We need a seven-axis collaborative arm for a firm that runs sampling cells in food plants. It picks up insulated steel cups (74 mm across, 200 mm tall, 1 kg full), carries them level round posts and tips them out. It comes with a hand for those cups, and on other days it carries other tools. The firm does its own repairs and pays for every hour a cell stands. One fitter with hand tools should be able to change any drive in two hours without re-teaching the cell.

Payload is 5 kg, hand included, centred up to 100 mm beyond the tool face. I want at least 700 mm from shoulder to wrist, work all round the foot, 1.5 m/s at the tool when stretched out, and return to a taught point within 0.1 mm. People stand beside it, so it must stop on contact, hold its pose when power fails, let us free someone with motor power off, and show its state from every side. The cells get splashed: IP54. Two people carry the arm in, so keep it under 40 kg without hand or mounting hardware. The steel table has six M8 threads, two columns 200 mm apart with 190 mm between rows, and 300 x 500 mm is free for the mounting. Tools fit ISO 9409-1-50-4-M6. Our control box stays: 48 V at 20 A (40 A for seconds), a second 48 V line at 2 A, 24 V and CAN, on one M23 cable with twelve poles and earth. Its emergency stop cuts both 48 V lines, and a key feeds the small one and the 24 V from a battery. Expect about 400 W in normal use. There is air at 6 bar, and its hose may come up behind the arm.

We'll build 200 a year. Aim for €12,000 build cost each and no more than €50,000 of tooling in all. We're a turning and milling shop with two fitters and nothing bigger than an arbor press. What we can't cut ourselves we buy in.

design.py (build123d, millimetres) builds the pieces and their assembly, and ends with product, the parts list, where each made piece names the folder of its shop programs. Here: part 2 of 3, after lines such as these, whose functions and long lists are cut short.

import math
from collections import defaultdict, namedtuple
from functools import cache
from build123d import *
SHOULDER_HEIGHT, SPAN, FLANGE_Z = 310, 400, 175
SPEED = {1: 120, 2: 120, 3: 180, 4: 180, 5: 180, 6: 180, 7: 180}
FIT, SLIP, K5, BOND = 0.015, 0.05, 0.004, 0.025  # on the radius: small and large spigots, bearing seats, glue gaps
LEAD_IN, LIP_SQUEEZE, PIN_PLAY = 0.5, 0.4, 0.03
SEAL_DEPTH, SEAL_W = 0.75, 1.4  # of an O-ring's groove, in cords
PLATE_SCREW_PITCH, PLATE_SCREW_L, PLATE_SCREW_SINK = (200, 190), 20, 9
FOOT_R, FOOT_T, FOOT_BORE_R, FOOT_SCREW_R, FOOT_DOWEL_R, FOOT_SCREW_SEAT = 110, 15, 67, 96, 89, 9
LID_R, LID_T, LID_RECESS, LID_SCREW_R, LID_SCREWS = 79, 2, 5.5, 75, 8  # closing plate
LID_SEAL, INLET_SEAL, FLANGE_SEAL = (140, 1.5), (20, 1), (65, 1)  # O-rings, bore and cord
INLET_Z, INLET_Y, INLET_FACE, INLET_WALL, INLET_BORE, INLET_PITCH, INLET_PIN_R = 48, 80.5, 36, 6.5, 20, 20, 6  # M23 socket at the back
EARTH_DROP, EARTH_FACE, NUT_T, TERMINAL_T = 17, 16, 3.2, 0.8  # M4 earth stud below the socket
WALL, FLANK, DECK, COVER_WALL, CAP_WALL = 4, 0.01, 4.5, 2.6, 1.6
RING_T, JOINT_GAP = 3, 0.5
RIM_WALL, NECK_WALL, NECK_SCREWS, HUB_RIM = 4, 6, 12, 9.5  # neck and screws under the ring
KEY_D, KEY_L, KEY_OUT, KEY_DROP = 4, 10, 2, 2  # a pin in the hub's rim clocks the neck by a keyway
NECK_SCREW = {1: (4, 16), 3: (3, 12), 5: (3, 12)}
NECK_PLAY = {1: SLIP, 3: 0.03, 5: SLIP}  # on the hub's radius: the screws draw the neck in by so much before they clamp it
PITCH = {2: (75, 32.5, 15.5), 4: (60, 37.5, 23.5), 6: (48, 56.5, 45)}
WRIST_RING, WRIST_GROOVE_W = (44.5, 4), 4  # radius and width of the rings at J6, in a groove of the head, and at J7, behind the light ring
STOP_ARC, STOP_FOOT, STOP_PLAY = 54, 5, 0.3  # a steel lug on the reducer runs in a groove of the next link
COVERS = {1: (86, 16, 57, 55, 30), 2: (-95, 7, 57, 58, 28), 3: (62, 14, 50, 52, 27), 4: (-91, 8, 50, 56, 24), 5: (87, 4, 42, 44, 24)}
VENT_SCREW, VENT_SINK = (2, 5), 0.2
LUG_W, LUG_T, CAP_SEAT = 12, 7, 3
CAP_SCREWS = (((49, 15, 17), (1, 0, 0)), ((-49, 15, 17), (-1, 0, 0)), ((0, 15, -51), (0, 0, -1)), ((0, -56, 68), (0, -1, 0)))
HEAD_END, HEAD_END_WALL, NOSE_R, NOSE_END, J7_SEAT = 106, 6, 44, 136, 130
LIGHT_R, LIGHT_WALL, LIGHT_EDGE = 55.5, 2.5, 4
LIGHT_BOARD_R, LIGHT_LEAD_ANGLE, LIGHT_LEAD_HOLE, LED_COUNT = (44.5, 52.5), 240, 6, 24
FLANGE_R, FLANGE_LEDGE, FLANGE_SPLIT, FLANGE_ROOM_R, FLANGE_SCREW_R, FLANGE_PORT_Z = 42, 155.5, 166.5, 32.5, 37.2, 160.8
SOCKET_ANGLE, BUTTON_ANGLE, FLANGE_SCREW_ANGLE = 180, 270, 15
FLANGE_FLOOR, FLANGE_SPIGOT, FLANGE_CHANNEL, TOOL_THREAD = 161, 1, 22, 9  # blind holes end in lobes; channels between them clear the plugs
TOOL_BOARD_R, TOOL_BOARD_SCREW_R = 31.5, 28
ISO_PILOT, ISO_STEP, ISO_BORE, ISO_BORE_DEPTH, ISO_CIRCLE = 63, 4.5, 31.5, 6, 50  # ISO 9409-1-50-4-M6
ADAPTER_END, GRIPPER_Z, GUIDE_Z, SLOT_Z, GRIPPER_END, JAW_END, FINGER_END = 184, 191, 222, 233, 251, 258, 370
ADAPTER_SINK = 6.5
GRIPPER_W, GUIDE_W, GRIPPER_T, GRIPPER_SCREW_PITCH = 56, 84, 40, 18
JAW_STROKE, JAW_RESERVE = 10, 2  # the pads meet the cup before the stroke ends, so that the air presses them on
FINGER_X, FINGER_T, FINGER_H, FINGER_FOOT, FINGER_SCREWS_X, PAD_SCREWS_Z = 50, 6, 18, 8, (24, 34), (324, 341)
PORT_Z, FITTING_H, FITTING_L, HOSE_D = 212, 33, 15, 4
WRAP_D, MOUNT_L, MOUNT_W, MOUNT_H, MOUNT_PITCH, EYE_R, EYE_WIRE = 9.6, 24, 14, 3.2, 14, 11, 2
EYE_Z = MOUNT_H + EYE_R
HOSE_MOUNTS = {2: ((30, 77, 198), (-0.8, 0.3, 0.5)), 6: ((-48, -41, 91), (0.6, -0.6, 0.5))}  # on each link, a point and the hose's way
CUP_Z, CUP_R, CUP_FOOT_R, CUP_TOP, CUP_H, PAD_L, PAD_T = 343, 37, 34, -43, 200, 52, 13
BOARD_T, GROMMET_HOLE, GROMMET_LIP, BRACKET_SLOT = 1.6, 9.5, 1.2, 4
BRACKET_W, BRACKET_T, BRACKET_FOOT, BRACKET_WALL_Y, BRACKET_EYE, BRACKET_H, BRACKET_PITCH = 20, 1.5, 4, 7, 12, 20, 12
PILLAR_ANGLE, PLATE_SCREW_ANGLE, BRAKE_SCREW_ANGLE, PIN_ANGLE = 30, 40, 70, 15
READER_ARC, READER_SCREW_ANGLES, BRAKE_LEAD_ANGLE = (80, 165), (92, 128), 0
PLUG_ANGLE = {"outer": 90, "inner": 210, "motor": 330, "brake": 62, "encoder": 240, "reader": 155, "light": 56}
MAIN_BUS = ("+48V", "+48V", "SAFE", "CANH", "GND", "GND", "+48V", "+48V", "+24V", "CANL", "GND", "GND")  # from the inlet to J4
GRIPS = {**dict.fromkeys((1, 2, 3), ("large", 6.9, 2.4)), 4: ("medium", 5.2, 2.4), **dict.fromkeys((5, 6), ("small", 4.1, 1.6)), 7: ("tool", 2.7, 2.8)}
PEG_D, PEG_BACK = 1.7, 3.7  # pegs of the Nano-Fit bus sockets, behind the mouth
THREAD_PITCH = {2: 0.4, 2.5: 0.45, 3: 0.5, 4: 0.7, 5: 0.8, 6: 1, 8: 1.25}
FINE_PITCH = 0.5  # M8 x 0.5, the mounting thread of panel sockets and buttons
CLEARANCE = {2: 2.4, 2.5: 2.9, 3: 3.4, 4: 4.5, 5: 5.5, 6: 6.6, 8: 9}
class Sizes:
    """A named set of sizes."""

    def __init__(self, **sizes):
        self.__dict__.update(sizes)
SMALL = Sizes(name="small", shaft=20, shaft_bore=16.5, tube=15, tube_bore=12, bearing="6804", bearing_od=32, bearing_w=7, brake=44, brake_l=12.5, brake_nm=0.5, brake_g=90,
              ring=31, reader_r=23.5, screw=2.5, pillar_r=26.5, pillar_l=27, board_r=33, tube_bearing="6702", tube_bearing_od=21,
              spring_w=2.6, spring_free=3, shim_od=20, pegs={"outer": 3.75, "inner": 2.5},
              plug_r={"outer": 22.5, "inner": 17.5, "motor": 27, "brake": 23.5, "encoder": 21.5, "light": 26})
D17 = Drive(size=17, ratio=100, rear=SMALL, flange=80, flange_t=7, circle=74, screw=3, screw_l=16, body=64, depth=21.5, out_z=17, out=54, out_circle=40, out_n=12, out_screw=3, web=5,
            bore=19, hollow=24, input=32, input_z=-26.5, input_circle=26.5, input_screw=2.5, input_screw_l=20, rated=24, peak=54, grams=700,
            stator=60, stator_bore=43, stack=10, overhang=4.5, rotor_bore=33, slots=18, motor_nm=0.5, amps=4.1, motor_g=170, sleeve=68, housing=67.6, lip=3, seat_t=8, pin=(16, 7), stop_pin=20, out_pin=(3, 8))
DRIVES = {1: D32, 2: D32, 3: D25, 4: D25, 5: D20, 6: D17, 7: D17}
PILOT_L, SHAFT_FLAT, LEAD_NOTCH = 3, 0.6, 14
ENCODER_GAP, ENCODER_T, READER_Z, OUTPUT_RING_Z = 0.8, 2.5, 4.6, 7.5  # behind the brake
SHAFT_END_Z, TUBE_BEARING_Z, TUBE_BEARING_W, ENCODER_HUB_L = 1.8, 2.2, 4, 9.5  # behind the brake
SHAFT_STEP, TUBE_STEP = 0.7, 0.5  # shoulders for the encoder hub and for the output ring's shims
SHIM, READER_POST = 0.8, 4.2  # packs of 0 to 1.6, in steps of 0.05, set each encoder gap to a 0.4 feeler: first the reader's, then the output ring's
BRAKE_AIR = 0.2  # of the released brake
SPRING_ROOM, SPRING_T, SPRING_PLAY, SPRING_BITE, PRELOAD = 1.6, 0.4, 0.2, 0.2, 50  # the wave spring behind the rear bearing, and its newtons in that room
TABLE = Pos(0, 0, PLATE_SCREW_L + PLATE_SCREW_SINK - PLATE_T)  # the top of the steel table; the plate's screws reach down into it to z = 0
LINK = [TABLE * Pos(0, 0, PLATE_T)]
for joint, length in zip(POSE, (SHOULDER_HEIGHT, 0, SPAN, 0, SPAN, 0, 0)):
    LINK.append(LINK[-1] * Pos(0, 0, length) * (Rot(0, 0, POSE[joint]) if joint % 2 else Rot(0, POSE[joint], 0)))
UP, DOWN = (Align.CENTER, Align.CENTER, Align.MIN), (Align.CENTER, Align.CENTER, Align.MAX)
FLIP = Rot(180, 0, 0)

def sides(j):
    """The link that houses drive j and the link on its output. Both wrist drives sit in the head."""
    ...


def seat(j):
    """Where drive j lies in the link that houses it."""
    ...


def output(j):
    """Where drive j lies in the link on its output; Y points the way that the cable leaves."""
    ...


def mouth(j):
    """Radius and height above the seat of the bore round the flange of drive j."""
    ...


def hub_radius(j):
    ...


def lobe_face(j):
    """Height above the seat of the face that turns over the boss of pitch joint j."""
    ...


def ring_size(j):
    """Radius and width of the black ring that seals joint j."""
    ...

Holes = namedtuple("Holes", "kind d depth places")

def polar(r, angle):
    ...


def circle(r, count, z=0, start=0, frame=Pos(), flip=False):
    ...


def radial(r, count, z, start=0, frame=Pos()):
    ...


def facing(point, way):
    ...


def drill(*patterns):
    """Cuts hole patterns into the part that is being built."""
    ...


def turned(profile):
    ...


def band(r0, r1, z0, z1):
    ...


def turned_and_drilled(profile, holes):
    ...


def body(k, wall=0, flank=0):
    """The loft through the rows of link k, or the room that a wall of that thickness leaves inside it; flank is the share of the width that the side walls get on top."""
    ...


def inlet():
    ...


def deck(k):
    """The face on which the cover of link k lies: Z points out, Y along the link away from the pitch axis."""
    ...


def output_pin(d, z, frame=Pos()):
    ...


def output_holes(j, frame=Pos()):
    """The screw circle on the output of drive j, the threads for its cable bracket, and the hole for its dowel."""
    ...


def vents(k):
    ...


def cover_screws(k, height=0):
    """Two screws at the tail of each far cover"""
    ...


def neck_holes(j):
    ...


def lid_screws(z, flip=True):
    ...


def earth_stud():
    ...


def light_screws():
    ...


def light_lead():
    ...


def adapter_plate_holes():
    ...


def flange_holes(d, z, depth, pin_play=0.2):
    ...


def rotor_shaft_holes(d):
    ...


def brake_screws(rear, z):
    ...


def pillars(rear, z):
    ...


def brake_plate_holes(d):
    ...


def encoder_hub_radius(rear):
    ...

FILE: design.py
def hub_profile(j):
    d, rim = DRIVES[j], hub_radius(j)
    low, pilot = d.ring_z - 5, d.pilot_r
    return [(pilot, d.web_top), (rim - NECK_PLAY[j], d.web_top, 1), (rim - NECK_PLAY[j], low, 0.3), (rim - HUB_RIM, low), (rim - HUB_RIM, d.out_z), (pilot, d.out_z, LEAD_IN)]


def hub_key(j):
    return radial(hub_radius(j), 1, DRIVES[j].ring_z - KEY_DROP)


def hub_holes(j):
    return output_holes(j) + [Holes("tap", NECK_SCREW[j][0], HUB_RIM + 0.5, radial(hub_radius(j), NECK_SCREWS, DRIVES[j].ring_z, 15)), Holes("ream", KEY_D, HUB_RIM + 0.5, hub_key(j))]


def make_output_hub(j):
    return turned_and_drilled(hub_profile(j), hub_holes(j))


def make_drive_board(rear):
    """The bare board; it is fitted with its top side away from the motor, and X toward the motor's leads."""
    holes = [Holes("drill", rear.screw + 0.2, BOARD_T, circle(rear.pillar_r, 3, BOARD_T, PLUG_ANGLE["motor"] - PILLAR_ANGLE))]
    for name, turn in ("outer", 0), ("inner", 180):
        socket = Rot(0, 0, PLUG_ANGLE["motor"] - PLUG_ANGLE[name]) * Pos(rear.plug_r[name], 0, BOARD_T) * Rot(0, 0, turn)
        holes.append(Holes("drill", PEG_D, BOARD_T, [socket * Pos(-PEG_BACK, side * rear.pegs[name]) for side in (-1, 1)]))
    return turned_and_drilled(band(rear.tube_bore / 2, rear.board_r, 0, BOARD_T), holes)  # a bus plug passes the middle, as it does the cable tube


def make_cable_bracket():
    with BuildPart() as bracket:
        with BuildSketch(Plane.YZ) as side:
            back = BRACKET_WALL_Y + BRACKET_T
            Polygon((-BRACKET_FOOT, 0), (back, 0), (back, BRACKET_H), (BRACKET_WALL_Y, BRACKET_H), (BRACKET_WALL_Y, BRACKET_T), (-BRACKET_FOOT, BRACKET_T), align=None)
            fillet(side.vertices().sort_by_distance((back, 0, 0))[0], 2 * BRACKET_T)
            fillet(side.vertices().sort_by_distance((BRACKET_WALL_Y, BRACKET_T, 0))[0], BRACKET_T)
        extrude(amount=BRACKET_W / 2, both=True)
        fillet(bracket.edges().filter_by(Axis.Y).group_by(Axis.Z)[-1], 5)
        drill(Holes("drill", CLEARANCE[3], BRACKET_T, circle(BRACKET_PITCH / 2, 2, BRACKET_T)), Holes("drill", GROMMET_HOLE, BRACKET_T, [facing((0, back, BRACKET_EYE), (0, 1, 0))]))
        with Locations((0, back, BRACKET_EYE)):  # the wires of a finished harness are laid in from above
            Box(BRACKET_SLOT, 4 * BRACKET_T, BRACKET_H, align=UP, mode=Mode.SUBTRACT)
    return bracket.part


# ---------------------------------------------------------------- light ring and flange
def light_ring_profile():
    inside = LIGHT_R - LIGHT_WALL
    return [(NOSE_R + 0.1, NOSE_END), (LIGHT_R, NOSE_END, LIGHT_EDGE), (LIGHT_R, HEAD_END), (inside, HEAD_END),
            (inside, NOSE_END - 5, 1), (NOSE_R + 0.1, NOSE_END - 5, LEAD_IN)]


def make_light_ring():
    return turned(light_ring_profile())


def make_light_board():
    return turned_and_drilled(band(*LIGHT_BOARD_R, 0, BOARD_T), [Holes("drill", 2.2, BOARD_T, [Pos(0, 0, BOARD_T - HEAD_END) * p for p in light_screws()])])


def flange_body_profile():
    face, pilot, heads = J7_SEAT + D17.out_z, D17.pilot_r, J7_SEAT + D17.flange_t + D17.screw + 1
    skirt, well = NOSE_END + JOINT_GAP, D17.out_circle / 2 + 4
    neck, shoulder = WRIST_RING[0] - RING_T, skirt + WRIST_RING[1]
    seal_r, seal_z = FLANGE_ROOM_R + SEAL_W * FLANGE_SEAL[1], FLANGE_SPLIT - SEAL_DEPTH * FLANGE_SEAL[1]
    return [(FLANGE_ROOM_R, seal_z), (seal_r, seal_z), (seal_r, FLANGE_SPLIT), (FLANGE_R, FLANGE_SPLIT, 0.2), (FLANGE_R, shoulder), (neck, shoulder),
            (neck, skirt, 0.3), (D17.flange / 2 + 0.2, skirt), (D17.flange / 2 + 0.2, heads),
            (D17.body / 2 + 0.6, heads), (D17.body / 2 + 0.6, face), (pilot, face, LEAD_IN), (pilot, face + D17.web), (well, face + D17.web),
            (well, FLANGE_LEDGE), (FLANGE_ROOM_R, FLANGE_LEDGE)]


def flange_ports():
    return [radial(FLANGE_R, 1, FLANGE_PORT_Z, angle)[0] for angle in (SOCKET_ANGLE, BUTTON_ANGLE)]


def flange_body_holes():
    return [output_holes(7, output(7))[0], Holes("blind tap", 3, 7, circle(FLANGE_SCREW_R, 6, FLANGE_SPLIT, FLANGE_SCREW_ANGLE)),
            Holes("blind tap", 2.5, 5, circle(TOOL_BOARD_SCREW_R, 3, FLANGE_LEDGE)), Holes("fine tap", 8, FLANGE_R - FLANGE_ROOM_R + 0.5, flange_ports()),
            Holes("blind ream", 3, 5, circle(FLANGE_SCREW_R, 1, FLANGE_SPLIT)), output_holes(7, output(7))[2]]


def make_flange_body():
    return turned_and_drilled(flange_body_profile(), flange_body_holes())


def tool_flange_profile():
    step, floor, low = FLANGE_Z - ISO_STEP, FLANGE_Z - ISO_BORE_DEPTH, FLANGE_FLOOR
    return [(0, floor), (ISO_BORE / 2, floor), (ISO_BORE / 2, FLANGE_Z, LEAD_IN), (ISO_PILOT / 2 - FIT, FLANGE_Z, LEAD_IN), (ISO_PILOT / 2 - FIT, step), (FLANGE_R, step, 1),
            (FLANGE_R, FLANGE_SPLIT), (FLANGE_ROOM_R - SLIP, FLANGE_SPLIT), (FLANGE_ROOM_R - SLIP, low, 0.3), (0, low)]


def tool_flange_holes():
    rim = FLANGE_Z - ISO_STEP
    return [Holes("blind tap", 6, TOOL_THREAD, circle(ISO_CIRCLE / 2, 4, FLANGE_Z, 45)), Holes("blind ream", 6 + PIN_PLAY, 6, circle(ISO_CIRCLE / 2, 1, FLANGE_Z)),
            Holes("sunk", 3, rim - FLANGE_SPLIT, circle(FLANGE_SCREW_R, 6, rim, FLANGE_SCREW_ANGLE)), Holes("ream", 3 + PIN_PLAY, rim - FLANGE_SPLIT, circle(FLANGE_SCREW_R, 1, rim))]


def make_tool_flange():
    with BuildPart() as flange:
        add(turned(tool_flange_profile()))
        with BuildSketch(Plane.XY.offset(FLANGE_FLOOR)):
            Rectangle(FLANGE_CHANNEL, 2 * FLANGE_R)
            Rectangle(FLANGE_R, FLANGE_CHANNEL, align=(Align.MAX, Align.CENTER))
        extrude(amount=FLANGE_SPLIT - FLANGE_SPIGOT - FLANGE_FLOOR, mode=Mode.SUBTRACT)
        drill(*tool_flange_holes())
    return flange.part


def make_tool_board():
    return turned_and_drilled(band(SMALL.tube_bore / 2, TOOL_BOARD_R, 0, BOARD_T), [Holes("drill", 2.7, BOARD_T, circle(TOOL_BOARD_SCREW_R, 3, BOARD_T))])


# ---------------------------------------------------------------- hand
def hand_adapter_profile():
    step = FLANGE_Z - ISO_STEP + 0.5
    return [(15, ADAPTER_END), (FLANGE_R, ADAPTER_END), (FLANGE_R, step, 1), (ISO_PILOT / 2 + SLIP, step, LEAD_IN), (ISO_PILOT / 2 + SLIP, FLANGE_Z), (15, FLANGE_Z)]


def hand_plate_screws(z):
    return [Pos(*polar(35, angle), z) for angle in (60, 120, 240, 300)]


def hand_adapter_holes():
    screws, thick = circle(ISO_CIRCLE / 2, 4, ADAPTER_END, 45), ADAPTER_END - FLANGE_Z
    return [Holes("drill", CLEARANCE[6], thick, screws), Holes("flat", 10.5, ADAPTER_SINK, screws), Holes("ream", 6, thick, circle(ISO_CIRCLE / 2, 1, ADAPTER_END)),
            Holes("blind tap", 4, 8, hand_plate_screws(ADAPTER_END))]


def make_hand_adapter():
    return turned_and_drilled(hand_adapter_profile(), hand_adapter_holes())


def hand_plate_profile():
    return [(0, GRIPPER_Z), (FLANGE_R, GRIPPER_Z, 1.5), (FLANGE_R, ADAPTER_END), (15 - FIT, ADAPTER_END), (15 - FIT, ADAPTER_END - 2, LEAD_IN), (0, ADAPTER_END - 2)]


def hand_plate_holes():
    return [Holes("sunk", 4, GRIPPER_Z - ADAPTER_END, hand_plate_screws(GRIPPER_Z)),
            Holes("drill", CLEARANCE[5], GRIPPER_Z - ADAPTER_END + 2, circle(GRIPPER_SCREW_PITCH / 2, 2, ADAPTER_END - 2, flip=True))]


def make_hand_plate():
    return turned_and_drilled(hand_plate_profile(), hand_plate_holes())


def finger_outline():
    """Corners (x, z, radius) of a finger."""
    inside, heel = FINGER_X - FINGER_T, FINGER_SCREWS_X[0] - 6
    return [(heel, JAW_END, 0), (FINGER_X, JAW_END, 2), (FINGER_X, FINGER_END, 2), (inside, FINGER_END, 0), (inside, JAW_END + FINGER_FOOT, 5.5), (heel, JAW_END + FINGER_FOOT, 0)]


def finger_holes():
    return [Holes("drill", CLEARANCE[4], FINGER_FOOT, [Pos(x, 0, JAW_END) * FLIP for x in FINGER_SCREWS_X]),
            Holes("sunk", 3, FINGER_T, [facing((FINGER_X, 0, z), (1, 0, 0)) for z in PAD_SCREWS_Z])]


def make_finger():
    with BuildPart() as finger:
        with BuildSketch(Plane.XZ) as side:
            Polygon(*(corner[:2] for corner in finger_outline()), align=None)
            for x, z, radius in finger_outline():
                if radius:
                    fillet(side.vertices().sort_by_distance((x, z, 0))[0], radius)
        extrude(amount=FINGER_H / 2, both=True)
        drill(*finger_holes())
    return finger.part


def pad_holes():
    return [Holes("tap", 3, PAD_T, [facing((FINGER_X - FINGER_T, 0, z), (1, 0, 0)) for z in PAD_SCREWS_Z])]


def make_finger_pad():
    with BuildPart() as pad:
        with BuildSketch(Plane.XZ), Locations((0, CUP_Z)):
            with Locations((FINGER_X - FINGER_T - PAD_T / 2, 0)):
                Rectangle(PAD_T, PAD_L)
            Circle(CUP_R, mode=Mode.SUBTRACT)
        extrude(amount=FINGER_H / 2, both=True)
        drill(*pad_holes())
    return pad.part


# ---------------------------------------------------------------- bought: the strain wave unit
def race(d):
    """Middle (r, z) and half diagonal of the crossed rollers' track."""
    return d.out / 2, 0.55 * d.out_z, 0.14 * d.out_z


def make_circular_spline(d):
    r, z, v = race(d)
    teeth, top = d.teeth_r, d.out_z - 1
    return turned_and_drilled([(d.input / 2 + 0.05, -d.depth), (d.body / 2 - FIT, -d.depth, 0.8), (d.body / 2 - FIT, 0), (d.flange / 2, 0), (d.flange / 2, d.flange_t), (d.body / 2, d.flange_t),
                               (d.body / 2, top, 0.8), (r + 3, top), (r + 3, top - 3), (r + 0.05, top - 3), (r + 0.05, z + v), (r + v + 0.05, z), (r + 0.05, z - v), (r + 0.05, 0.25 * d.out_z),
                               (teeth + 2, 0.25 * d.out_z), (teeth + 2, -0.25 * d.depth), (teeth + 0.1, -0.25 * d.depth), (teeth + 0.1, -0.7 * d.depth), (teeth + 2, -0.7 * d.depth),
                               (teeth + 2, -0.78 * d.depth), (d.input / 2 + 0.05, -0.78 * d.depth)], flange_holes(d, d.flange_t, d.flange_t, PIN_PLAY))


def make_crossed_rollers(d):
    r, z, v = race(d)
    return turned([(r + v + 0.05, z), (r, z + v + 0.05), (r - v, z), (r, z - v - 0.05)])


def make_output_seal(d):
    r, top = d.out / 2, d.out_z - 1
    return turned([(r + 3, top), (r + 0.8, top), (r - LIP_SQUEEZE, top - 2), (r + 0.6, top - 2.6), (r + 1.3, top - 1), (r + 2.2, top - 1), (r + 2.2, top - 3), (r + 3, top - 3)])


def output_threads(d):
    return Holes("drill", d.out_screw, d.web + 1.5, circle(d.out_circle / 2, d.out_n, d.out_z))


def make_output_ring(d):
    r, z, v = race(d)
    bore, low = d.hollow / 2 + 0.1, 0.3 * d.out_z
    return turned_and_drilled([(bore, low), (r, low), (r, z - v - 0.1), (r - v - 0.05, z), (r, z + v + 0.1), (r, d.out_z, LEAD_IN), (d.pilot_r, d.out_z),
                               (d.pilot_r, d.out_z - PILOT_L), (bore, d.out_z - PILOT_L)],
                              [output_threads(d), Holes("ream", d.out_pin[0] + PIN_PLAY, d.out_pin[1] / 2 + 1, output_pin(d, d.out_z))])


def make_flexspline(d):
    boss, top, teeth = d.hollow / 2 + 1, 0.3 * d.out_z, d.teeth_r
    return turned([(boss, top), (boss + 5, top), (boss + 5, top - 1), (teeth - 0.5, top - 1), (teeth - 0.5, -0.25 * d.depth), (teeth, -0.25 * d.depth), (teeth, -0.7 * d.depth),
                   (teeth - 1, -0.7 * d.depth), (teeth - 1, top - 1.5), (boss + 5, top - 1.5), (boss + 5, top - 3), (boss, top - 3)])


def input_threads(d):
    return Holes("drill", d.input_screw, d.input_screw_l - d.stack - 2.5, circle(d.input_circle / 2, 6, d.input_z, flip=True))


def make_wave_generator(d):
    cam, top = d.teeth_r - 1.1, d.out_z - PILOT_L - 1
    return turned_and_drilled([(d.bore / 2, d.input_z), (d.input / 2, d.input_z), (d.input / 2, -0.66 * d.depth), (cam, -0.66 * d.depth, 0.5), (cam, -0.3 * d.depth, 0.5),
                               (d.hollow / 2, -0.3 * d.depth), (d.hollow / 2, top), (d.bore / 2, top)], [input_threads(d)])


# ---------------------------------------------------------------- bought: motor, brake and encoders
def make_stator(d):
    with BuildPart() as stack:
        add(turned(band(d.stator_bore / 2, d.stator / 2, d.stack_end, d.stack_top)))
        with Locations((0, 0, d.stack_end)), PolarLocations(d.stator_bore / 2, d.slots):
            Box(2.4, 1.2, d.stack, align=UP, mode=Mode.SUBTRACT)
    return stack.part


def make_windings(d):
    inner, outer = d.stator_bore / 2 + 1.3, d.stator / 2 - 2.2
    with BuildPart() as coils:
        for z, way in ((d.stack_top, 1), (d.stack_end, -1)):
            add(turned([(inner, z), (outer, z), (outer, z + way * d.overhang, 1.4), (inner, z + way * d.overhang, 1.4)]))
            with Locations((0, 0, z + way * d.overhang)), PolarLocations((inner + outer) / 2, d.slots, PLUG_ANGLE["motor"] + 180 / d.slots):
                Box(outer - inner + 2, 1, 1.5 * d.overhang, mode=Mode.SUBTRACT)
    return coils.part


def make_magnet_ring(d):
    outer = d.stator_bore / 2 - 0.6
    with BuildPart() as rotor:
        add(turned(band(d.rotor_bore / 2, outer, d.stack_end - 1, d.stack_top + 1)))
        with Locations((0, 0, d.stack_end - 1)), PolarLocations(outer, 20):
            Box(4, 0.5, d.stack + 2, align=UP, mode=Mode.SUBTRACT)
    return rotor.part


def ball_track(r, width, wall):
    return [(r, 0.7 * width), (r - 0.4 * wall, 0.5 * width), (r, 0.3 * width)]


def inner_ring(bore, width, wall):
    r = bore / 2 + wall
    return turned([(bore / 2, 0), (bore / 2, width), (r, width), *ball_track(r, width, wall), (r, 0)])


def outer_ring(bore, outside, width, wall):
    shield, ring = bore / 2 + wall + 0.05, outside / 2 - wall - 0.1
    return turned([(shield, 0.3), (ring, 0.3), (ring, 0), (outside / 2, 0), (outside / 2, width), (ring, width), (ring, width - 0.3), (shield, width - 0.3), *ball_track(shield, width, wall)])


def make_bearing_inner(rear):
    return inner_ring(rear.shaft, rear.bearing_w, 1.9)


def make_bearing_outer(rear):
    return outer_ring(rear.shaft, rear.bearing_od, rear.bearing_w, 1.9)


def make_tube_bearing_inner(rear):
    return inner_ring(rear.tube, TUBE_BEARING_W, 0.9)


def make_tube_bearing_outer(rear):
    return outer_ring(rear.tube, rear.tube_bearing_od, TUBE_BEARING_W, 0.9)


def make_wave_spring(rear):
    """Three waves under the outer ring of the rear bearing, drawn as fitted. Free, they stand spring_free high, so 0.3 of stack changes the preload by a fifth at most."""
    rise, outer = SPRING_ROOM + SPRING_BITE - SPRING_T, rear.bearing_od / 2 - SPRING_PLAY
    rims = [Edge.make_spline([Vector(*polar(r, a), rise * (1 - math.cos(math.radians(3 * a))) / 2) for a in range(0, 360, 10)], periodic=True)
            for r in (outer - rear.spring_w, outer)]
    with BuildPart() as spring:
        add(Solid.extrude(Face.make_surface_from_curves(*rims), (0, 0, SPRING_T)))
    return spring.part


def reader_screw_radius(rear):
    return rear.brake / 2 - 2.8


def reader_screws(rear, z):
    return [Pos(*polar(reader_screw_radius(rear), angle), z) * FLIP for angle in READER_SCREW_ANGLES]


def make_brake_body(rear):
    """Friction plate, armature and coil body; z = 0 is the face that lies on the brake plate."""
    bore, outer, back = rear.shaft / 2 + 3.2, rear.brake / 2, -rear.brake_l
    return turned_and_drilled([(bore, 0), (outer, 0), (outer, -2), (outer - 1, -2), (outer - 1, -5), (outer, -5), (outer, back, 0.3), (bore, back), (bore, -5), (outer - 5.5, -5), (outer - 5.5, -2), (bore, -2)],
                              [Holes("drill", rear.screw + 0.2, rear.brake_l, brake_screws(rear, back)), Holes("flat", 2 * rear.screw - 0.2, 3, brake_screws(rear, back)),
                               Holes("drill", 2, 5, reader_screws(rear, back))])


def make_brake_disc(rear):
    """It slides on the shaft's two flats, so that the armature clamps it against the friction plate; drawn released."""
    hub, disc, front, back = rear.shaft / 2 + 3, rear.brake / 2 - 6, -2 - BRAKE_AIR / 2, -5 + BRAKE_AIR / 2
    with BuildPart() as rotor:
        add(turned([(0, -0.5), (hub, -0.5), (hub, front), (disc, front), (disc, back), (hub, back), (hub, -8), (0, -8)]))
        with BuildSketch():
            Circle((rear.shaft + SLIP) / 2)
            Rectangle(rear.shaft - 2 * SHAFT_FLAT + SLIP, 2 * hub, mode=Mode.INTERSECT)
        extrude(amount=-9, mode=Mode.SUBTRACT)
    return rotor.part


def make_motor_encoder_ring(rear):
    return turned(band(encoder_hub_radius(rear) + BOND, rear.ring / 2, -ENCODER_GAP - ENCODER_T, -ENCODER_GAP))


def make_output_encoder_ring(rear):
    return turned(band(rear.tube / 2 - TUBE_STEP, rear.ring / 2, -OUTPUT_RING_Z - ENCODER_T, -OUTPUT_RING_Z))


def make_encoder_shim(rear):
    return turned(band(rear.tube / 2 - TUBE_STEP + BOND, rear.shim_od / 2, -OUTPUT_RING_Z, SHIM - OUTPUT_RING_Z))


def reader_socket(rear):
    """The middle of the reader's JST SH socket, whose mouth looks along Y."""
    return Rot(0, 0, PLUG_ANGLE["reader"]) * Pos(rear.ring / 2 + 4.4, 0, -READER_Z - BOARD_T - 1.5)


def make_encoder_reader(rear):
    """A curved board between the two rings, with a read head on each face."""
    inner = encoder_hub_radius(rear) + 0.5
    with BuildPart() as reader:
        with BuildSketch(Plane.XZ.rotated((0, 0, READER_ARC[0]))), Locations((inner, -READER_Z)):
            Rectangle(rear.reader_r - inner, BOARD_T, align=(Align.MIN, Align.MAX))
        revolve(axis=Axis.Z, revolution_arc=READER_ARC[1] - READER_ARC[0])
        with Locations((0, 0, -READER_Z - BOARD_T / 2)), PolarLocations(rear.ring / 2 - 1.8, 1, sum(READER_SCREW_ANGLES) / 2):
            Box(3, 5, BOARD_T + 1.8)
        with Locations(reader_socket(rear)):
            Box(7.6, 4.2, 3)
        with Locations(*reader_screws(rear, -SHIM)):
            Cylinder(READER_POST / 2, READER_Z - SHIM, align=UP)
        drill(Holes("drill", 2.2, READER_Z + BOARD_T, reader_screws(rear, -READER_Z - BOARD_T)))
    return reader.part


def make_pillar(rear):
    with BuildPart() as pillar:
        with BuildSketch():
            RegularPolygon(rear.screw - 0.5, 6, major_radius=False)
        extrude(amount=rear.pillar_l)
        Cylinder(rear.screw / 2, 6, align=DOWN)
        drill(Holes("drill", rear.screw, 7, [Pos(0, 0, rear.pillar_l)]))
    return pillar.part


def make_grommet(j):
    bore, neck, half, lip = GRIPS[j][1] / 2, GROMMET_HOLE / 2, BOARD_T / 2, GROMMET_LIP
    return turned([(bore, -half - lip), (neck + lip, -half - lip, 0.6), (neck + lip, -half), (neck, -half), (neck, half), (neck + lip, half), (neck + lip, half + lip, 0.6), (bore, half + lip)])


def make_board_grommet(j):
    """Its sleeve grips the wires on the board's lower side, and leaves them room to bend above."""
    bore, neck, half, lip = GRIPS[j][1] / 2, DRIVES[j].rear.tube_bore / 2, BOARD_T / 2, GROMMET_LIP
    sleeve = GRIPS[j][2] - half - lip
    return turned([(bore, -half - lip), (neck + lip, -half - lip, 0.6), (neck + lip, -half), (neck, -half), (neck, half), (neck + lip, half), (neck + lip, half + lip, 0.6),
                   (neck - lip, half + lip, 0.6), (neck - lip, sleeve), (bore, sleeve)])


def make_lead_bush():
    return turned(band(LIGHT_LEAD_HOLE / 2 - 0.5, LIGHT_LEAD_HOLE / 2, -HEAD_END_WALL, 0))

# ---------------------------------------------------------------- bought: sockets, gripper, cup and standard parts
def make_base_socket():
    with BuildPart() as socket:  # M23 flange socket
        with BuildSketch():
            RectangleRounded(26, 26, 3)
        extrude(amount=3)
        add(turned([(0, -12), (INLET_BORE / 2 - 0.2, -12), (INLET_BORE / 2 - 0.2, 1), (10.8, 1), (10.8, 9), (11.3, 9), (11.3, 21), (9, 21), (9, 10), (0, 10)]))
        with Locations((0, 0, 10)), PolarLocations(INLET_PIN_R, len(MAIN_BUS)):
            Cylinder(0.5, 8, align=UP)
        Cylinder(1, 19, align=UP)
        drill(Holes("drill", 3.2, 3, circle(INLET_PITCH / math.sqrt(2), 4, 3, 45)))
    return socket.part


def make_tool_socket():
    return turned_and_drilled([(0, -8), (4, -8), (4, 0), (5, 0), (5, 2, 0.5), (4.2, 2), (4.2, 6), (3.3, 6), (3.3, 1), (2.7, 1), (2.7, 5.5), (0, 5.5)], [Holes("drill", 1, 4, circle(1.7, 4, 5.5))])


def make_guide_button():
    return turned([(0, -8), (4, -8), (4, 0), (5, 0), (5, 1, 0.5), (3.2, 1), (3.2, 0.6), (3, 0.6), (3, 1.6, 0.4), (0, 1.6)])


def gripper_threads():
    return [Holes("drill", 5, 9, circle(GRIPPER_SCREW_PITCH / 2, 2, GRIPPER_Z, flip=True)), Holes("drill", 5, 5, [Plane((x, GRIPPER_T / 2, PORT_Z), x_dir=(0, 0, -1), z_dir=(0, 1, 0)).location for x in (-7, 7)]),
            Holes("drill", 5, 5, [facing((20, -GRIPPER_T / 2, GUIDE_Z + 9), (0, -1, 0))])]


def make_gripper_body():
    with BuildPart() as gripper:
        for width, start, end in ((GRIPPER_W, GRIPPER_Z, GUIDE_Z), (GUIDE_W, GUIDE_Z, GRIPPER_END)):
            with BuildSketch(Plane.XY.offset(start)):
                RectangleRounded(width, GRIPPER_T, 3)
            extrude(amount=end - start)
        with Locations((0, 0, SLOT_Z)):  # the jaws' T-slot
            Box(GUIDE_W, 20.1, 10.1, align=UP, mode=Mode.SUBTRACT)
            Box(GUIDE_W, 12.1, GRIPPER_END - SLOT_Z, align=UP, mode=Mode.SUBTRACT)
        drill(*gripper_threads())
    return gripper.part


def jaw_threads():
    return Holes("drill", 4, 10, [Pos(x, 0, JAW_END) for x in FINGER_SCREWS_X])


def make_gripper_jaw():
    with BuildPart() as jaw:
        for width, start, end in ((20, SLOT_Z + 0.05, SLOT_Z + 10.05), (12, SLOT_Z + 10, GRIPPER_END + 0.5), (FINGER_H, GRIPPER_END + 0.5, JAW_END)):
            with Locations((GUIDE_W / 2, 0, start)):
                Box(34, width, end - start, align=(Align.MAX, Align.CENTER, Align.MIN))
        drill(jaw_threads())
    return jaw.part


def make_gripper_indicator():
    return turned([(0, -4), (2.5, -4), (2.5, 0), (7, 0), (7, 3, 1), (4.5, 3), (4.5, 14, 1), (0, 14)])


def make_air_fitting():
    port = Pos(0, 0, FITTING_H) * Rot(0, 90, 0)
    with BuildPart() as elbow:
        add(turned([(0, -4), (2.5, -4), (2.5, 0), (5, 0), (5, 8, 0.5), (4, 8), (4, FITTING_H - 12), (5, FITTING_H - 12, 0.5), (5, FITTING_H + 6, 1), (0, FITTING_H + 6)]))
        add(port * turned([(0, 0), (4.5, 0), (4.5, FITTING_L - 3), (3, FITTING_L - 3), (3, FITTING_L - 1.5), (4.5, FITTING_L - 1.5), (4.5, FITTING_L), (0, FITTING_L)]))
        add(port * turned(band(0, HOSE_D / 2, 0, FITTING_L)), mode=Mode.SUBTRACT)
        add(turned(band(0, 1.2, -4, FITTING_H + 1)), mode=Mode.SUBTRACT)
    return elbow.part


@cache
def mount(k):
    """Where a mount for the air line sits on link k: Z points out of the skin, and X along the hose."""
    point, along = map(Vector, HOSE_MOUNTS[k])
    spot, normal = min(body(k).find_intersection_points(Axis(point, (point.X, point.Y, 0))), key=lambda hit: (hit[0] - point).length)
    return Plane(spot, x_dir=along - normal * along.dot(normal), z_dir=normal).location


def mount_screws(k, height=MOUNT_H):
    return [mount(k) * Pos(x, 0, height) for x in (-MOUNT_PITCH / 2, MOUNT_PITCH / 2)]


def make_tie_mount():
    with BuildPart() as saddle:
        with Locations(mount(6)):
            Box(MOUNT_L, MOUNT_W, 2 * MOUNT_H)
        with Locations(mount(6) * Pos(0, 0, MOUNT_H)), GridLocations(0, MOUNT_W - 2, 1, 2):  # the tie passes under two bridges
            Box(MOUNT_W - 4, 2, 2.6, align=UP)
            Box(4, 2, 1.2, align=UP, mode=Mode.SUBTRACT)
        drill(Holes("sunk", 3, 2 * MOUNT_H, mount_screws(6)))
        add(body(6), mode=Mode.SUBTRACT)  # its foot follows the skin
    return saddle.part


def make_hose_guide():
    with BuildPart() as eye:
        with Locations(mount(2)):
            Box(MOUNT_L, MOUNT_W, 2 * MOUNT_H)
        with Locations(mount(2) * Pos(0, 0, EYE_Z) * Rot(0, 90, 0)):
            Torus(EYE_R, EYE_WIRE)
        drill(Holes("sunk", 3, 2 * MOUNT_H, mount_screws(2)))
        add(body(2), mode=Mode.SUBTRACT)
    return eye.part


def make_cup():
    return turned([(0, 0), (CUP_FOOT_R, 0, 3), (CUP_R, 0.7 * CUP_H), (CUP_R, CUP_H), (CUP_R - 3, CUP_H), (CUP_FOOT_R - 3, 6), (0, 6)])


def socketed(profile, top, key, depth):
    with BuildPart() as screw:
        add(turned(profile))
        with BuildSketch(Plane.XY.offset(top)):
            RegularPolygon(key / 2, 6, major_radius=False)
        extrude(amount=-depth, mode=Mode.SUBTRACT)
    return screw.part


def make_cap_screw(d, length):
    head, key = {2: (3.8, 1.5), 2.5: (4.5, 2), 3: (5.5, 2.5), 4: (7, 3), 5: (8.5, 4), 6: (10, 5), 8: (13, 6)}[d]
    return socketed([(0, -length), (d / 2, -length), (d / 2, 0), (head / 2, 0), (head / 2, d, d / 12), (0, d)], d, key, 0.55 * d)


def make_sunk_screw(d, length):
    return socketed([(0, -length), (d / 2, -length), (d / 2, -0.62 * d), (1.12 * d, 0), (0, 0)], 0, {2: 1.3, 3: 2, 4: 2.5}[d], 0.5 * d)


def make_nut():
    with BuildPart() as nut:
        with BuildSketch():
            RegularPolygon(3.5, 6, major_radius=False)
            Circle(2, mode=Mode.SUBTRACT)
        extrude(amount=NUT_T)
    return nut.part


def make_o_ring(bore, cord):
    with BuildPart() as ring:
        Torus((bore + cord) / 2, cord / 2)
    return ring.part


def make_dowel(d, length):
    return turned([(0, 0), (d / 2, 0, 0.1 * d), (d / 2, length, 0.1 * d), (0, length)])


# ---------------------------------------------------------------- pieces, their places and the order of assembly
BODY = ["base", "shoulder", "upper arm", "elbow", "forearm", "wrist fork", "wrist head", "flange"]
WHITE, BLUE = "#ece9e4 paint", "#1c2444 paint"
STEEL_DENSITY = 0.00785  # grams a cubic millimetre
PIECES, PLACES, BODIES, JOINS, HARNESSES = {}, defaultdict(list), defaultdict(list, base=[]), [], []
FITTED = {j: Sizes() for j in DRIVES}  # the copies that make up each drive


def made(name, material, finish):
    PIECES[name] = {"folder": name.lower().replace(" ", "_"), "material": material, "finish": finish}
    return name


def anodised(name):
    return made(name, "aluminium 6061-T6", "anodised aluminium")


def bought(name, sold_as, material, finish, grams, *threads):
    PIECES[name] = {"bought": sold_as, "material": material, "finish": finish, "grams": grams, "threads": [t for some in threads for t in some]}
    return name


def standard(name, sold_as, finish="blackened steel"):
    PIECES[name] = {"bought": sold_as, "finish": finish}
    return name


def threaded(holes, male=False):
    return [{"male": male, "d": holes.d, "pitch": FINE_PITCH if holes.kind == "fine tap" else THREAD_PITCH[holes.d], "from": p.position, "to": at(p, 0, 0, -holes.depth)} for p in holes.places]


def at(frame, *point):
    return (frame * Pos(*point)).position


def way(frame, *vector):
    return at(frame, *vector) - frame.position


def place(name, body, location):
    """Adds a copy to a body, and gives its name."""
    PLACES[name].append(location)
    BODIES[body].append(f"{name}-{len(PLACES[name])}")
    return BODIES[body][-1]


def put(steps, names, frame, side=1, travel=40):
    """Brings copies in along the Z axis of a frame, from above or below."""
    steps.append({"put": [names] if isinstance(names, str) else names, "from": way(frame, 0, 0, side), "travel": travel})
    return names


def fit(steps, name, body, location, side=1, travel=40):
    return put(steps, place(name, body, location), location, side, travel)


def group(steps, name, own_steps, frame, side=1, travel=60):
    steps.append({"group": name, "steps": own_steps})
    put(steps, "@" + name, frame, side, travel)


def screw(steps, d, length, body, frame, places, lift=0, sunk=False):
    """Drives screws in at the places of a hole pattern, lift above it. Those in metal get medium thread locker; those of the drives are class 12.9."""
    name = standard(f"Sunk screw M{d}x{length}", f"ISO10642 M{d}x{length}", "zinc steel") if sunk else standard(f"Screw M{d}x{length}", f"ISO4762 M{d}x{length}", "zinc steel" if d == 8 else "blackened steel")
    names = [place(name, body, frame * p * Pos(0, 0, lift - 0.2 * sunk)) for p in places]
    if (way(places[0], 0, 0, 1) - way(places[-1], 0, 0, 1)).length < 1e-6:
        return put(steps, names, frame * places[0], travel=length + 5)
    return [put(steps, n, frame * p, travel=length + 10) for n, p in zip(names, places)]


def dowel(steps, d, length, body, location, into, hardened=False):
    name = f"Dowel {d}x{length}"
    if hardened:
        bought(name, f"hardened dowel pin {d} m6 x {length}, steel, ISO 8734", "hardened steel, 60 HRC", "steel", round(STEEL_DENSITY * math.pi * d * d / 4 * length, 1))
    else:
        standard(name, f"ISO2338 {d}x{length}", "steel")
    JOINS.append([fit(steps, name, body, location), into, "press"])  # m6 in H7 with retaining compound


def seat_dowel(steps, j, into):
    """Clocks drive j in the link that houses it. At a pitch joint it carries the stop lug too, and is hardened."""
    d, k = DRIVES[j], sides(j)[0]
    length, top = (d.stop_pin, d.flange_t + STOP_FOOT) if j in PITCH else d.pin
    dowel(steps, d.screw, length, BODY[k], LINK[k] * seat(j) * Pos(*polar(d.circle / 2, PIN_ANGLE), top - length), into, hardened=j in PITCH)


def output_dowel(steps, j, into):
    """Stands half its length out of the piece on the output of drive j, and slides into the reducer."""
    d, k = DRIVES[j], sides(j)[1]
    dowel(steps, *d.out_pin, BODY[k], output_pin(d, d.out_z + d.out_pin[1] / 2, LINK[k] * output(j))[0] * FLIP, into)


def grommet(steps, j, body, location, into, in_board=True):
    """Grommets are slit, and close round a finished harness; the slit is left undrawn"""
    size, bore, grip = GRIPS[j]
    kind, hole = ("Board grommet", DRIVES[j].rear.tube_bore) if in_board else ("Grommet", GROMMET_HOLE)
    name = fit(steps, bought(f"{kind} {size}", f"slit rubber grommet {hole} x {bore}, 1.6 mm panel", "rubber", "black rubber", 0.04 * hole), body, location, travel=10)
    JOINS.append([name, into, "snap"])
    return {"by": name, "at": at(location, 0, 0, in_board * ((grip - BOARD_T) / 2 - GROMMET_LIP)), "along": way(location, 0, 0, 1)}


def o_ring(steps, size, body, face):
    """Lays an O-ring into its groove, whose mouth lies in a face."""
    bore, cord = size
    fit(steps, standard(f"O-ring {bore}x{cord}", f"ORING {bore}x{cord}", "black rubber"), body, face * Pos(0, 0, -SEAL_DEPTH * cord / 2), travel=20)


def build_drive(steps, j):
    """Builds cartridge j on the bench, and screws it into its link, with anaerobic flange sealant on both faces of the housing's lip."""
    d, own, f = DRIVES[j], [], FITTED[j]
    rear, size = d.rear, d.size
    fixed, out, rotor = BODY[sides(j)[0]], BODY[sides(j)[1]], f"J{j} rotor"
    here, there = LINK[sides(j)[0]] * seat(j), LINK[sides(j)[1]] * output(j)
    reducer = f"strain wave reducer with crossed roller bearing, light hollow unit {size}, {d.ratio} to 1, {d.rated} N m"
    motor = f"frameless servo motor {d.stator} x {d.stack}, 48 V, {d.motor_nm} N m, {SPEED[j] * d.ratio // 6} rpm"
    brake = f"hollow spring-applied brake {rear.brake_nm} N m, 48 V 7 W, bore {rear.shaft}"
    encoder = f"dual magnetic ring encoder {rear.ring}, motor 17 bit, output 20 bit absolute, 3.3 V"

    f.wave = place(bought(f"Wave generator {size}", reducer, "alloy steel", "bright steel", 0.22 * d.grams, threaded(input_threads(d))), rotor, here)
    f.flexspline = place(bought(f"Flexspline {size}", reducer, "alloy steel", "bright steel", 0.025 * d.grams), out, there)
    ring = place(bought(f"Output ring {size}", reducer, "bearing steel", "bright steel", 0.22 * d.grams, threaded(output_threads(d))), out, there)
    own.append({"put": [place(bought(f"Circular spline {size}", reducer, "alloy steel", "grey steel", 0.52 * d.grams), fixed, here), f.wave, f.flexspline, ring,
                        place(bought(f"Crossed rollers {size}", reducer, "bearing steel", "ground steel", 0.013 * d.grams), fixed, here),
                        place(bought(f"Output seal {size}", reducer, "rubber NBR", "black rubber", 0.002 * d.grams), fixed, here)]})

    shaft = place(made(f"Rotor shaft {size}", "alloy steel 42CrMo4", "blackened steel"), rotor, here)
    bench = [{"put": [shaft]}]
    f.magnets = fit(bench, bought(f"Magnet ring {size}", motor, "steel ring with neodymium magnets", "nickel", 0.28 * d.motor_g), rotor, here, -1, 60)
    group(own, f"J{j} rotor", bench, here, -1)
    screw(own, d.input_screw, d.input_screw_l, rotor, here, rotor_shaft_holes(d)[0].places)
    # No anvil reaches behind the output ring, so the tube's collar slides onto its shoulder with 0.03 of play, and is bonded with retaining compound and activator
    tube = fit(own, anodised(f"Cable tube {size}"), out, there, 1, 140)

    housing = place(anodised(f"Drive housing {size}"), fixed, here)
    f.stator = place(bought(f"Stator {size}", motor, "laminated silicon steel", "steel", 0.42 * d.motor_g), fixed, here)
    f.windings = place(bought(f"Windings {size}", motor, "copper, potted", "copper", 0.3 * d.motor_g), fixed, here)
    bench = [{"put": [housing]}]
    put(bench, [f.stator, f.windings], here, 1, 80)
    group(own, f"J{j} stator", bench, here, -1, 110)

    bearing = [place(standard(f"Bearing {rear.bearing} {part}", f"BEARING {rear.bearing}", "steel"), body, here * Pos(0, 0, d.bearing_back))
               for part, body in (("inner", rotor), ("outer", fixed))]
    put(own, bearing, here, -1, 50)
    across = rear.bearing_od - 2 * SPRING_PLAY
    washer = f"wave spring washer {across:g} x {across - 2 * rear.spring_w:g} x {SPRING_T}, free height {rear.spring_free}, {PRELOAD} N at {SPRING_ROOM}"
    spring = bought(f"Wave spring {rear.name}", washer, "spring steel", "blackened steel", 0.3 * rear.spring_w)
    PIECES[spring]["flexible"] = True
    fit(own, spring, fixed, here * Pos(0, 0, d.bearing_back - SPRING_ROOM), -1, 50)
    fit(own, anodised(f"Brake plate {size}"), fixed, here, -1, 50)
    screw(own, rear.screw, 10, fixed, here, brake_plate_holes(d)[0].places)

    on_plate, on_brake = here * Pos(0, 0, d.plate_back), here * Pos(0, 0, d.brake_back)
    f.brake = place(bought(f"Brake body {rear.name}", brake, "mild steel S235", "zinc steel", 0.88 * rear.brake_g, threaded(Holes("tap", 2, 5, reader_screws(rear, -rear.brake_l)))), fixed, on_plate)
    disc = place(bought(f"Brake disc {rear.name}", brake, "steel hub with linings", "dark grey steel", 0.12 * rear.brake_g), rotor, on_plate)
    put(own, [f.brake, disc], here, -1)
    screw(own, rear.screw, 16, fixed, here, brake_screws(rear, d.brake_back + 3))
    hub = fit(own, made(f"Encoder hub {rear.name}", "alloy steel 42CrMo4", "blackened steel"), rotor, on_brake, -1)
    fast = fit(own, bought(f"Motor encoder ring {rear.name}", encoder, "magnetic rubber on steel", "dark grey steel", 0.3 * rear.ring), rotor, on_brake, -1)
    thin = f"ball bearing {rear.tube_bearing} ZZ C3, {rear.tube} x {rear.tube_bearing_od} x {TUBE_BEARING_W}"  # the press fit in the hub takes up its extra clearance
    steady = put(own, [place(bought(f"Bearing {rear.tube_bearing} {part}", thin, "bearing steel", "steel", grams * rear.tube), body, on_brake * Pos(0, 0, -TUBE_BEARING_Z - TUBE_BEARING_W))
                       for part, body, grams in (("inner", out, 0.09), ("outer", rotor, 0.17))], here, -1)
    fit(own, made(f"Reader shim {rear.name}", "stainless steel 304", "stainless steel"), fixed, on_brake * Pos(0, 0, -SHIM), -1)
    f.reader = fit(own, bought(f"Encoder reader {rear.name}", encoder, "FR4", "green plastic", 4), fixed, on_brake, -1)
    screw(own, 2, 10, fixed, on_brake, reader_screws(rear, -READER_Z - BOARD_T))
    pack = f"shim ring {rear.tube - 2 * TUBE_STEP:g} x {rear.shim_od} x {SHIM}, steel, DIN 988, a pack picked to size"
    fit(own, bought(f"Encoder shim {rear.name}", pack, "steel strip, cold rolled", "steel", 0.07 * rear.tube), out, there * Pos(0, 0, d.brake_back), -1)
    slow = fit(own, bought(f"Output encoder ring {rear.name}", encoder, "magnetic rubber on steel", "dark grey steel", 0.4 * rear.ring), out, there * Pos(0, 0, d.brake_back), -1)

    pillar = bought(f"Pillar {rear.name}", f"hexagon standoff M{rear.screw} x {rear.pillar_l}, male and female", "brass", "brass", 3,
                    threaded(Holes("tap", rear.screw, 6, [Pos()]), male=True), threaded(Holes("tap", rear.screw, 7, [Pos(0, 0, rear.pillar_l)])))
    put(own, [place(pillar, fixed, here * p) for p in pillars(rear, d.plate_back)], here, -1)
    on_pillars = here * Pos(0, 0, d.board_z) * Rot(0, 0, PLUG_ANGLE["motor"]) * FLIP
    f.board = fit(own, made(f"Drive board {rear.name}", "FR4", "blue plastic"), fixed, on_pillars)
    screw(own, rear.screw, 6, fixed, here, pillars(rear, d.board_z - BOARD_T))
    f.rear_hold = grommet(own, j, fixed, on_pillars * Pos(0, 0, BOARD_T / 2), f.board)
    JOINS.extend([[f.magnets, shaft, "glue"], [f.stator, housing, "glue"], [tube, ring, "glue"], [bearing[0], shaft, "press"], [hub, shaft, "press"],
                  [fast, hub, "glue"], [steady[1], hub, "press"], [slow, tube, "press"]])  # ring and hub pull off whole when a brake is changed

    # The output encoder is zeroed on the bench with both dowel holes in a gauge, so that a changed drive keeps the joint's zero
    group(steps, f"J{j} drive", own, here, 1, 140)
    spots = circle(d.circle / 2, 12, d.flange_t)
    if j in PITCH:
        fit(steps, made(f"Stop lug {size}", "alloy steel 42CrMo4", "blackened steel"), fixed, here * Rot(0, 0, PIN_ANGLE))
        screw(steps, d.screw, 5 * round((d.screw_l + STOP_FOOT) / 5), fixed, here, spots[:2], STOP_FOOT)
    f.screws = screw(steps, d.screw, d.screw_l, fixed, here, spots[2:] if j in PITCH else spots)
    f.frame = here


def close_output(steps, j):
    """Screws hub, lobe or flange to the output of drive j, and adds the bracket that grips the cable on that side."""
    d, body, there = DRIVES[j], BODY[sides(j)[1]], LINK[sides(j)[1]] * output(j)
    screw(steps, d.out_screw, 2 * d.web, body, there, output_holes(j)[0].places)
    if j < 7:
        foot = there * Pos(0, d.bracket_r, d.web_top)
        bench = [{"put": [place(made("Cable bracket", "aluminium 5052-H32", "aluminium"), body, foot)]}]
        FITTED[j].front_hold = grommet(bench, j, body, foot * facing((0, BRACKET_WALL_Y + BRACKET_T / 2, BRACKET_EYE), (0, 1, 0)), bench[0]["put"][0], in_board=False)
        group(steps, f"J{j} cable bracket", bench, there)
        FITTED[j].closed = screw(steps, 3, 6, body, there, output_holes(j)[1].places, BRACKET_T)


def casting_of(steps, k):
    """Lays the casting of link k on the bench, presses its dowels in over an anvil, and plugs its vent holes: each screw is tightened on its cone, with sealing thread locker."""
    name = place(made(BODY[k].capitalize(), "aluminium A356", WHITE), BODY[k], LINK[k])  # heat treated to T6 before it is machined
    put(steps, name, LINK[k], travel=60)
    for j in DRIVES:
        if sides(j)[0] == k:
            seat_dowel(steps, j, name)
        if sides(j)[1] == k and j in PITCH:
            output_dowel(steps, j, name)
    for vent in vents(k).places:
        fit(steps, standard("Vent screw", "ISO10642 M{}x{}".format(*VENT_SCREW)), BODY[k], LINK[k] * vent * Pos(0, 0, -0.2), travel=10)
    return name


def joint_ring(j, carrier):
    """Beds the ring of joint j on a film of soft sealant, from which it peels off again. Its lip is greased."""
    radius, _ = ring_size(j)
    frame = seat(6) * Pos(0, 0, lobe_face(6) - JOINT_GAP) * FLIP if j == 6 else output(j) * Pos(0, 0, mouth(j)[1] + JOINT_GAP)
    name = place(made(f"Joint ring {round(2 * radius)}", "rubber NBR", "black rubber"), BODY[j], LINK[j] * frame)
    JOINS.append([name, carrier, "glue"])
    return name


def roll_joint(steps, j):
    build_drive(steps, j)
    there = LINK[j] * output(j)
    hub = place(anodised(f"Output hub {DRIVES[j].size}"), BODY[j], there)
    bench = [{"put": [hub]}]
    dowel(bench, KEY_D, KEY_L, BODY[j], there * hub_key(j)[0] * Pos(0, 0, KEY_OUT - KEY_L), hub)
    output_dowel(bench, j, hub)
    group(steps, f"J{j} hub", bench, there)
    close_output(steps, j)
    bench = []
    above = casting_of(bench, j)
    group(steps, f"{BODY[j]} with dowel", bench, LINK[j])
    # Tightened crosswise, the screws seat in their cones without play, and bear the peak loads at 130 MPa of shear at most. With them out, the link lifts off by hand
    screw(steps, *NECK_SCREW[j], BODY[j], LINK[j], neck_holes(j).places, sunk=True)
    steps.append({"put": [joint_ring(j, above)], "in_place": "opened"})  # the band waits stretched round the link below, and is let into its groove over the screws


def lobe(steps, j):
    bench, there = [], LINK[j] * output(j)
    above = casting_of(bench, j)
    put(bench, joint_ring(j, above), there, -1)
    group(steps, f"{BODY[j]} with ring", bench, there)
    close_output(steps, j)


def build_pedestal():
    steps = []
    casting_of(steps, 0)
    o_ring(steps, INLET_SEAL, "base", LINK[0] * inlet())
    pigtail = f"M23 flange socket with crimped leads, {len(MAIN_BUS)} poles of 8 A and earth, 125 V"  # its plug and its ring terminal go through the bore first
    fit(steps, bought("Base socket", pigtail, "zinc", "nickel", 45), "base", LINK[0] * inlet())
    screw(steps, 3, 8, "base", LINK[0] * inlet(), circle(INLET_PITCH / math.sqrt(2), 4, 3, 45))
    screw(steps, 4, 16, "base", LINK[0], [earth_stud()])
    for depth in INLET_WALL, INLET_WALL + NUT_T + TERMINAL_T:
        fit(steps, standard("Earth nut", "ISO4032 M4", "zinc steel"), "base", LINK[0] * earth_stud() * Pos(0, 0, -depth) * FLIP, travel=15)
    roll_joint(steps, 1)
    build_drive(steps, 2)
    o_ring(steps, LID_SEAL, "base", LINK[0] * Pos(0, 0, LID_RECESS) * FLIP)
    fit(steps, made("Closing plate", "aluminium 5052-H32", "aluminium"), "base", LINK[0] * Pos(0, 0, LID_RECESS - LID_T), -1)
    screw(steps, 3, 8, "base", LINK[0], lid_screws(LID_RECESS - LID_T))
    return steps


def build_head():
    steps, head, flange = [], BODY[6], BODY[7]
    casting = casting_of(steps, 6)
    build_drive(steps, 6)
    build_drive(steps, 7)
    put(steps, joint_ring(6, casting), FITTED[6].frame)
    JOINS.append([fit(steps, bought("Lead bush", "silicone cable bush 6 x 5 x 6", "silicone rubber", "black rubber", 0.1), head, LINK[6] * light_lead()), casting, "glue"])
    fit(steps, made("Light board", "FR4", "white plastic"), head, LINK[6] * Pos(0, 0, HEAD_END), travel=60)
    FITTED[7].light = screw(steps, 2, 4, head, LINK[6], light_screws(), BOARD_T)
    JOINS.append([fit(steps, made("Light ring", "PC", "#35f0bd plastic"), head, LINK[6], travel=60), casting, "glue"])  # soft silicone, cut to change the board
    carrier = place(anodised("Flange body"), flange, LINK[7])
    bench = [{"put": [carrier]}]
    output_dowel(bench, 7, carrier)
    dowel(bench, 3, 8, flange, LINK[7] * Pos(FLANGE_SCREW_R, 0, FLANGE_SPLIT - 5), carrier)
    put(bench, joint_ring(7, carrier), LINK[7], -1)
    group(steps, "flange body with ring", bench, LINK[7])
    close_output(steps, 7)
    fit(steps, made("Tool board", "FR4", "green plastic"), flange, LINK[7] * Pos(0, 0, FLANGE_LEDGE))
    screw(steps, 2.5, 6, flange, LINK[7], flange_body_holes()[2].places, BOARD_T)
    FITTED[7].front_hold = grommet(steps, 7, flange, LINK[7] * Pos(0, 0, FLANGE_LEDGE + BOARD_T / 2), "Tool board-1")
    shank = threaded(Holes("fine tap", 8, 8, [Pos()]), male=True)
    fit(steps, bought("Tool socket", "M8 panel socket, 4 poles, 30 V 3 A, with leads", "brass", "nickel", 5, shank), flange, LINK[7] * flange_ports()[0])
    fit(steps, bought("Guide button", "sealed push button M8, 24 V 0.1 A, with leads", "stainless steel 304", "stainless steel", 4, shank), flange, LINK[7] * flange_ports()[1])
    o_ring(steps, FLANGE_SEAL, flange, LINK[7] * Pos(0, 0, FLANGE_SPLIT))
    fit(steps, made("Tool flange", "aluminium 7075-T6", "anodised aluminium"), flange, LINK[7])
    screw(steps, 3, 10, flange, LINK[7], tool_flange_holes()[2].places, sunk=True)
    return steps


def build_hand():
    gripper, tool = f"parallel gripper, air cylinder 25 with rack and pinion, stroke {2 * JAW_STROKE}, 6 bar", LINK[7]
    jaws = {"near jaw": tool, "far jaw": tool * Rot(0, 0, 180)}
    jaw = bought("Gripper jaw", gripper, "alloy steel", "blackened steel", 70, threaded(jaw_threads()))
    steps = [{"put": [place(bought("Gripper body", gripper, "aluminium", "anodised aluminium", 330, *map(threaded, gripper_threads())), "flange", tool),
                      *(place(jaw, body, frame) for body, frame in jaws.items())]}]
    on_top = tool * gripper_threads()[2].places[0]
    fit(steps, bought("Gripper indicator", "pop-up pressure indicator M5", "PA6", "black plastic", 3, threaded(Holes("tap", 5, 4, [Pos()]), male=True)), "flange", on_top)
    fitting = bought("Air fitting", "push-in swivel fitting M5 for 4 mm hose", "brass", "nickel", 4, threaded(Holes("tap", 5, 4, [Pos()]), male=True))
    for port in gripper_threads()[1].places:
        fit(steps, fitting, "flange", tool * port)
    fit(steps, anodised("Hand plate"), "flange", tool, -1)
    screw(steps, 5, 16, "flange", tool, hand_plate_holes()[1].places)
    for body, frame in jaws.items():
        fit(steps, made("Finger", "aluminium 7075-T6", "anodised aluminium"), body, frame)
        screw(steps, 4, 16, body, frame, [Pos(x, 0, JAW_END + FINGER_FOOT) for x in FINGER_SCREWS_X])
        fit(steps, made("Finger pad", "acetal (POM)", "black plastic"), body, frame, travel=70)
        screw(steps, 3, 12, body, frame, finger_holes()[1].places, sunk=True)
    return steps


def build_arm():
    plate = place(made("Adapter plate", "aluminium 6061-T6", "polished aluminium"), "base", TABLE)
    steps = [{"put": [plate]}]
    screw(steps, 8, PLATE_SCREW_L, "base", TABLE, adapter_plate_holes()[1].places, -PLATE_SCREW_SINK)
    for spot in circle(FOOT_DOWEL_R, 2, -8, frame=LINK[0]):
        dowel(steps, 6, 16, "base", spot, plate)
    group(steps, "pedestal", build_pedestal(), LINK[0])
    for spot in circle(FOOT_SCREW_R, 4, FOOT_SCREW_SEAT, 45):
        steps.append({"put": screw([], 8, 25, "base", LINK[0], [spot]), "path": [[0, 0, 32], [spot.position.X, spot.position.Y, 0]]})
    lobe(steps, 2)
    roll_joint(steps, 3)
    build_drive(steps, 4)
    lobe(steps, 4)
    roll_joint(steps, 5)
    group(steps, "head", build_head(), LINK[5] * output(6), -1, 140)
    close_output(steps, 6)
    for k in COVERS:
        name, face = BODY[k].capitalize(), LINK[k] * deck(k).location
        JOINS.append([fit(steps, made(f"{name} gasket", "foam", "grey foam"), BODY[k], face), f"{name}-1", "glue"])
        JOINS.append([fit(steps, made(f"{name} cover", "PA12", WHITE), BODY[k], face), f"{name}-1", "snap"])  # a cover with a tab is tilted on, tail first
        if k % 2:
            screw(steps, 3, 8, BODY[k], LINK[k], cover_screws(k, COVER_WALL))
    bead = place(bought("Cap gasket", "two-part sealing foam, dispensed as a bead", "foam", "black foam", 0.6), BODY[6], LINK[6])
    steps.append({"put": [bead], "in_place": "poured"})
    JOINS.append([bead, "Wrist head-1", "glue"])
    put(steps, place(made("Wrist cap", "PA12", BLUE), BODY[6], LINK[6]), FITTED[6].frame, -1, 120)
    screw(steps, 2.5, 8, BODY[6], LINK[6], [facing(*s) for s in CAP_SCREWS], CAP_SEAT)
    adapter = place(anodised("Hand adapter"), "flange", LINK[7])
    bench = [{"put": [adapter]}]
    dowel(bench, 6, 12, "flange", LINK[7] * Pos(ISO_CIRCLE / 2, 0, FLANGE_Z + 6.5) * FLIP, adapter)  # stands 5.5 out, into the tool flange
    group(steps, "hand adapter with dowel", bench, LINK[7], travel=40)
    screw(steps, 6, 10, "flange", LINK[7], hand_adapter_holes()[1].places, -ADAPTER_SINK)
    group(steps, "hand", build_hand(), LINK[7])
    for spot in hand_plate_screws(GRIPPER_Z):
        steps.append({"put": screw([], 4, 12, "flange", LINK[7], [spot], sunk=True), "path": [way(LINK[7], 0, 0, 14), way(LINK[7], 4 * spot.position.X, 0, 0)]})
    for k, name, sold_as in (2, "Hose guide", "screw-on guide ring, bore 18"), (6, "Tie mount", f"cable tie saddle {MOUNT_L} x {MOUNT_W} for two screws"):
        put(steps, place(bought(name, sold_as, "PA6", "white plastic", 1), BODY[k], LINK[k]), LINK[k] * mount(k), travel=10)
        screw(steps, 3, 8, BODY[k], LINK[k], mount_screws(k), sunk=True)
    fit(steps, bought("Cup", "insulated steel cup 74 x 200", "stainless steel 304", "black paint", 250), "near jaw", LINK[7] * facing((0, CUP_TOP + CUP_H, CUP_Z), (0, -1, 0)), travel=180)
    PIECES["Cup"]["prop"] = True
    return steps


# ---------------------------------------------------------------- wiring
# Rails, all extra-low voltage, from the control box through the M23 socket, with the CAN pair and the earth:
# the controller plans its moves within the 20 A. Four pairs of wires and 6 A contacts lead to J4, two to J5, one through the wrist.
# The box's bulk capacitor and braking resistor stay on the rail when it is cut.
# SAFE, 48 V behind a 2 A fuse, feeds the brakes and the 12 V, 0.2 A gate supplies; the motors have no way to feed it.
# A brake takes its 7 W for the 0.2 s in which it lifts, and is then held at half its voltage, on 1.8 W.
# +24V, behind a 2 A fuse, feeds the 3.3 V, 0.2 A supplies of controllers and encoders, and through a 1.25 A fuse the tool socket's 1 A.
# The emergency stop opens +48V and SAFE, each by its own contactor: all bridges fall dead and all brakes close whatever the firmware
# does, while encoders and CAN stay alive. To free a person, a key on the box feeds SAFE and +24V from its battery, with +48V open; the
# guide button then lifts the brake of the chosen joint, whose shorted windings damp it.
# Fuses where the wires get fewer or thinner: 5 A from +48V to WRIST on the small boards, 0.5 A before the leads of brake and light.
# On each drive board: the motor hangs on the bridge (J3), the brake on its switch (J4), both encoders on the SPI port (J5); the
# bus comes and goes by J1 and J2. The light ring hangs on J6 of the last drive board, the guide button on J3 of the tool board.
BUS_WIRES = {"+48V": "AWG20 silicone red", "WRIST": "AWG20 silicone red", "GND": "AWG20 silicone black", "SAFE": "AWG24 silicone orange", "+24V": "AWG24 silicone brown",
             "CANH": "AWG26 silicone twisted pair yellow", "CANL": "AWG26 silicone twisted pair green"}  # one twist in 20 mm, up to each plug
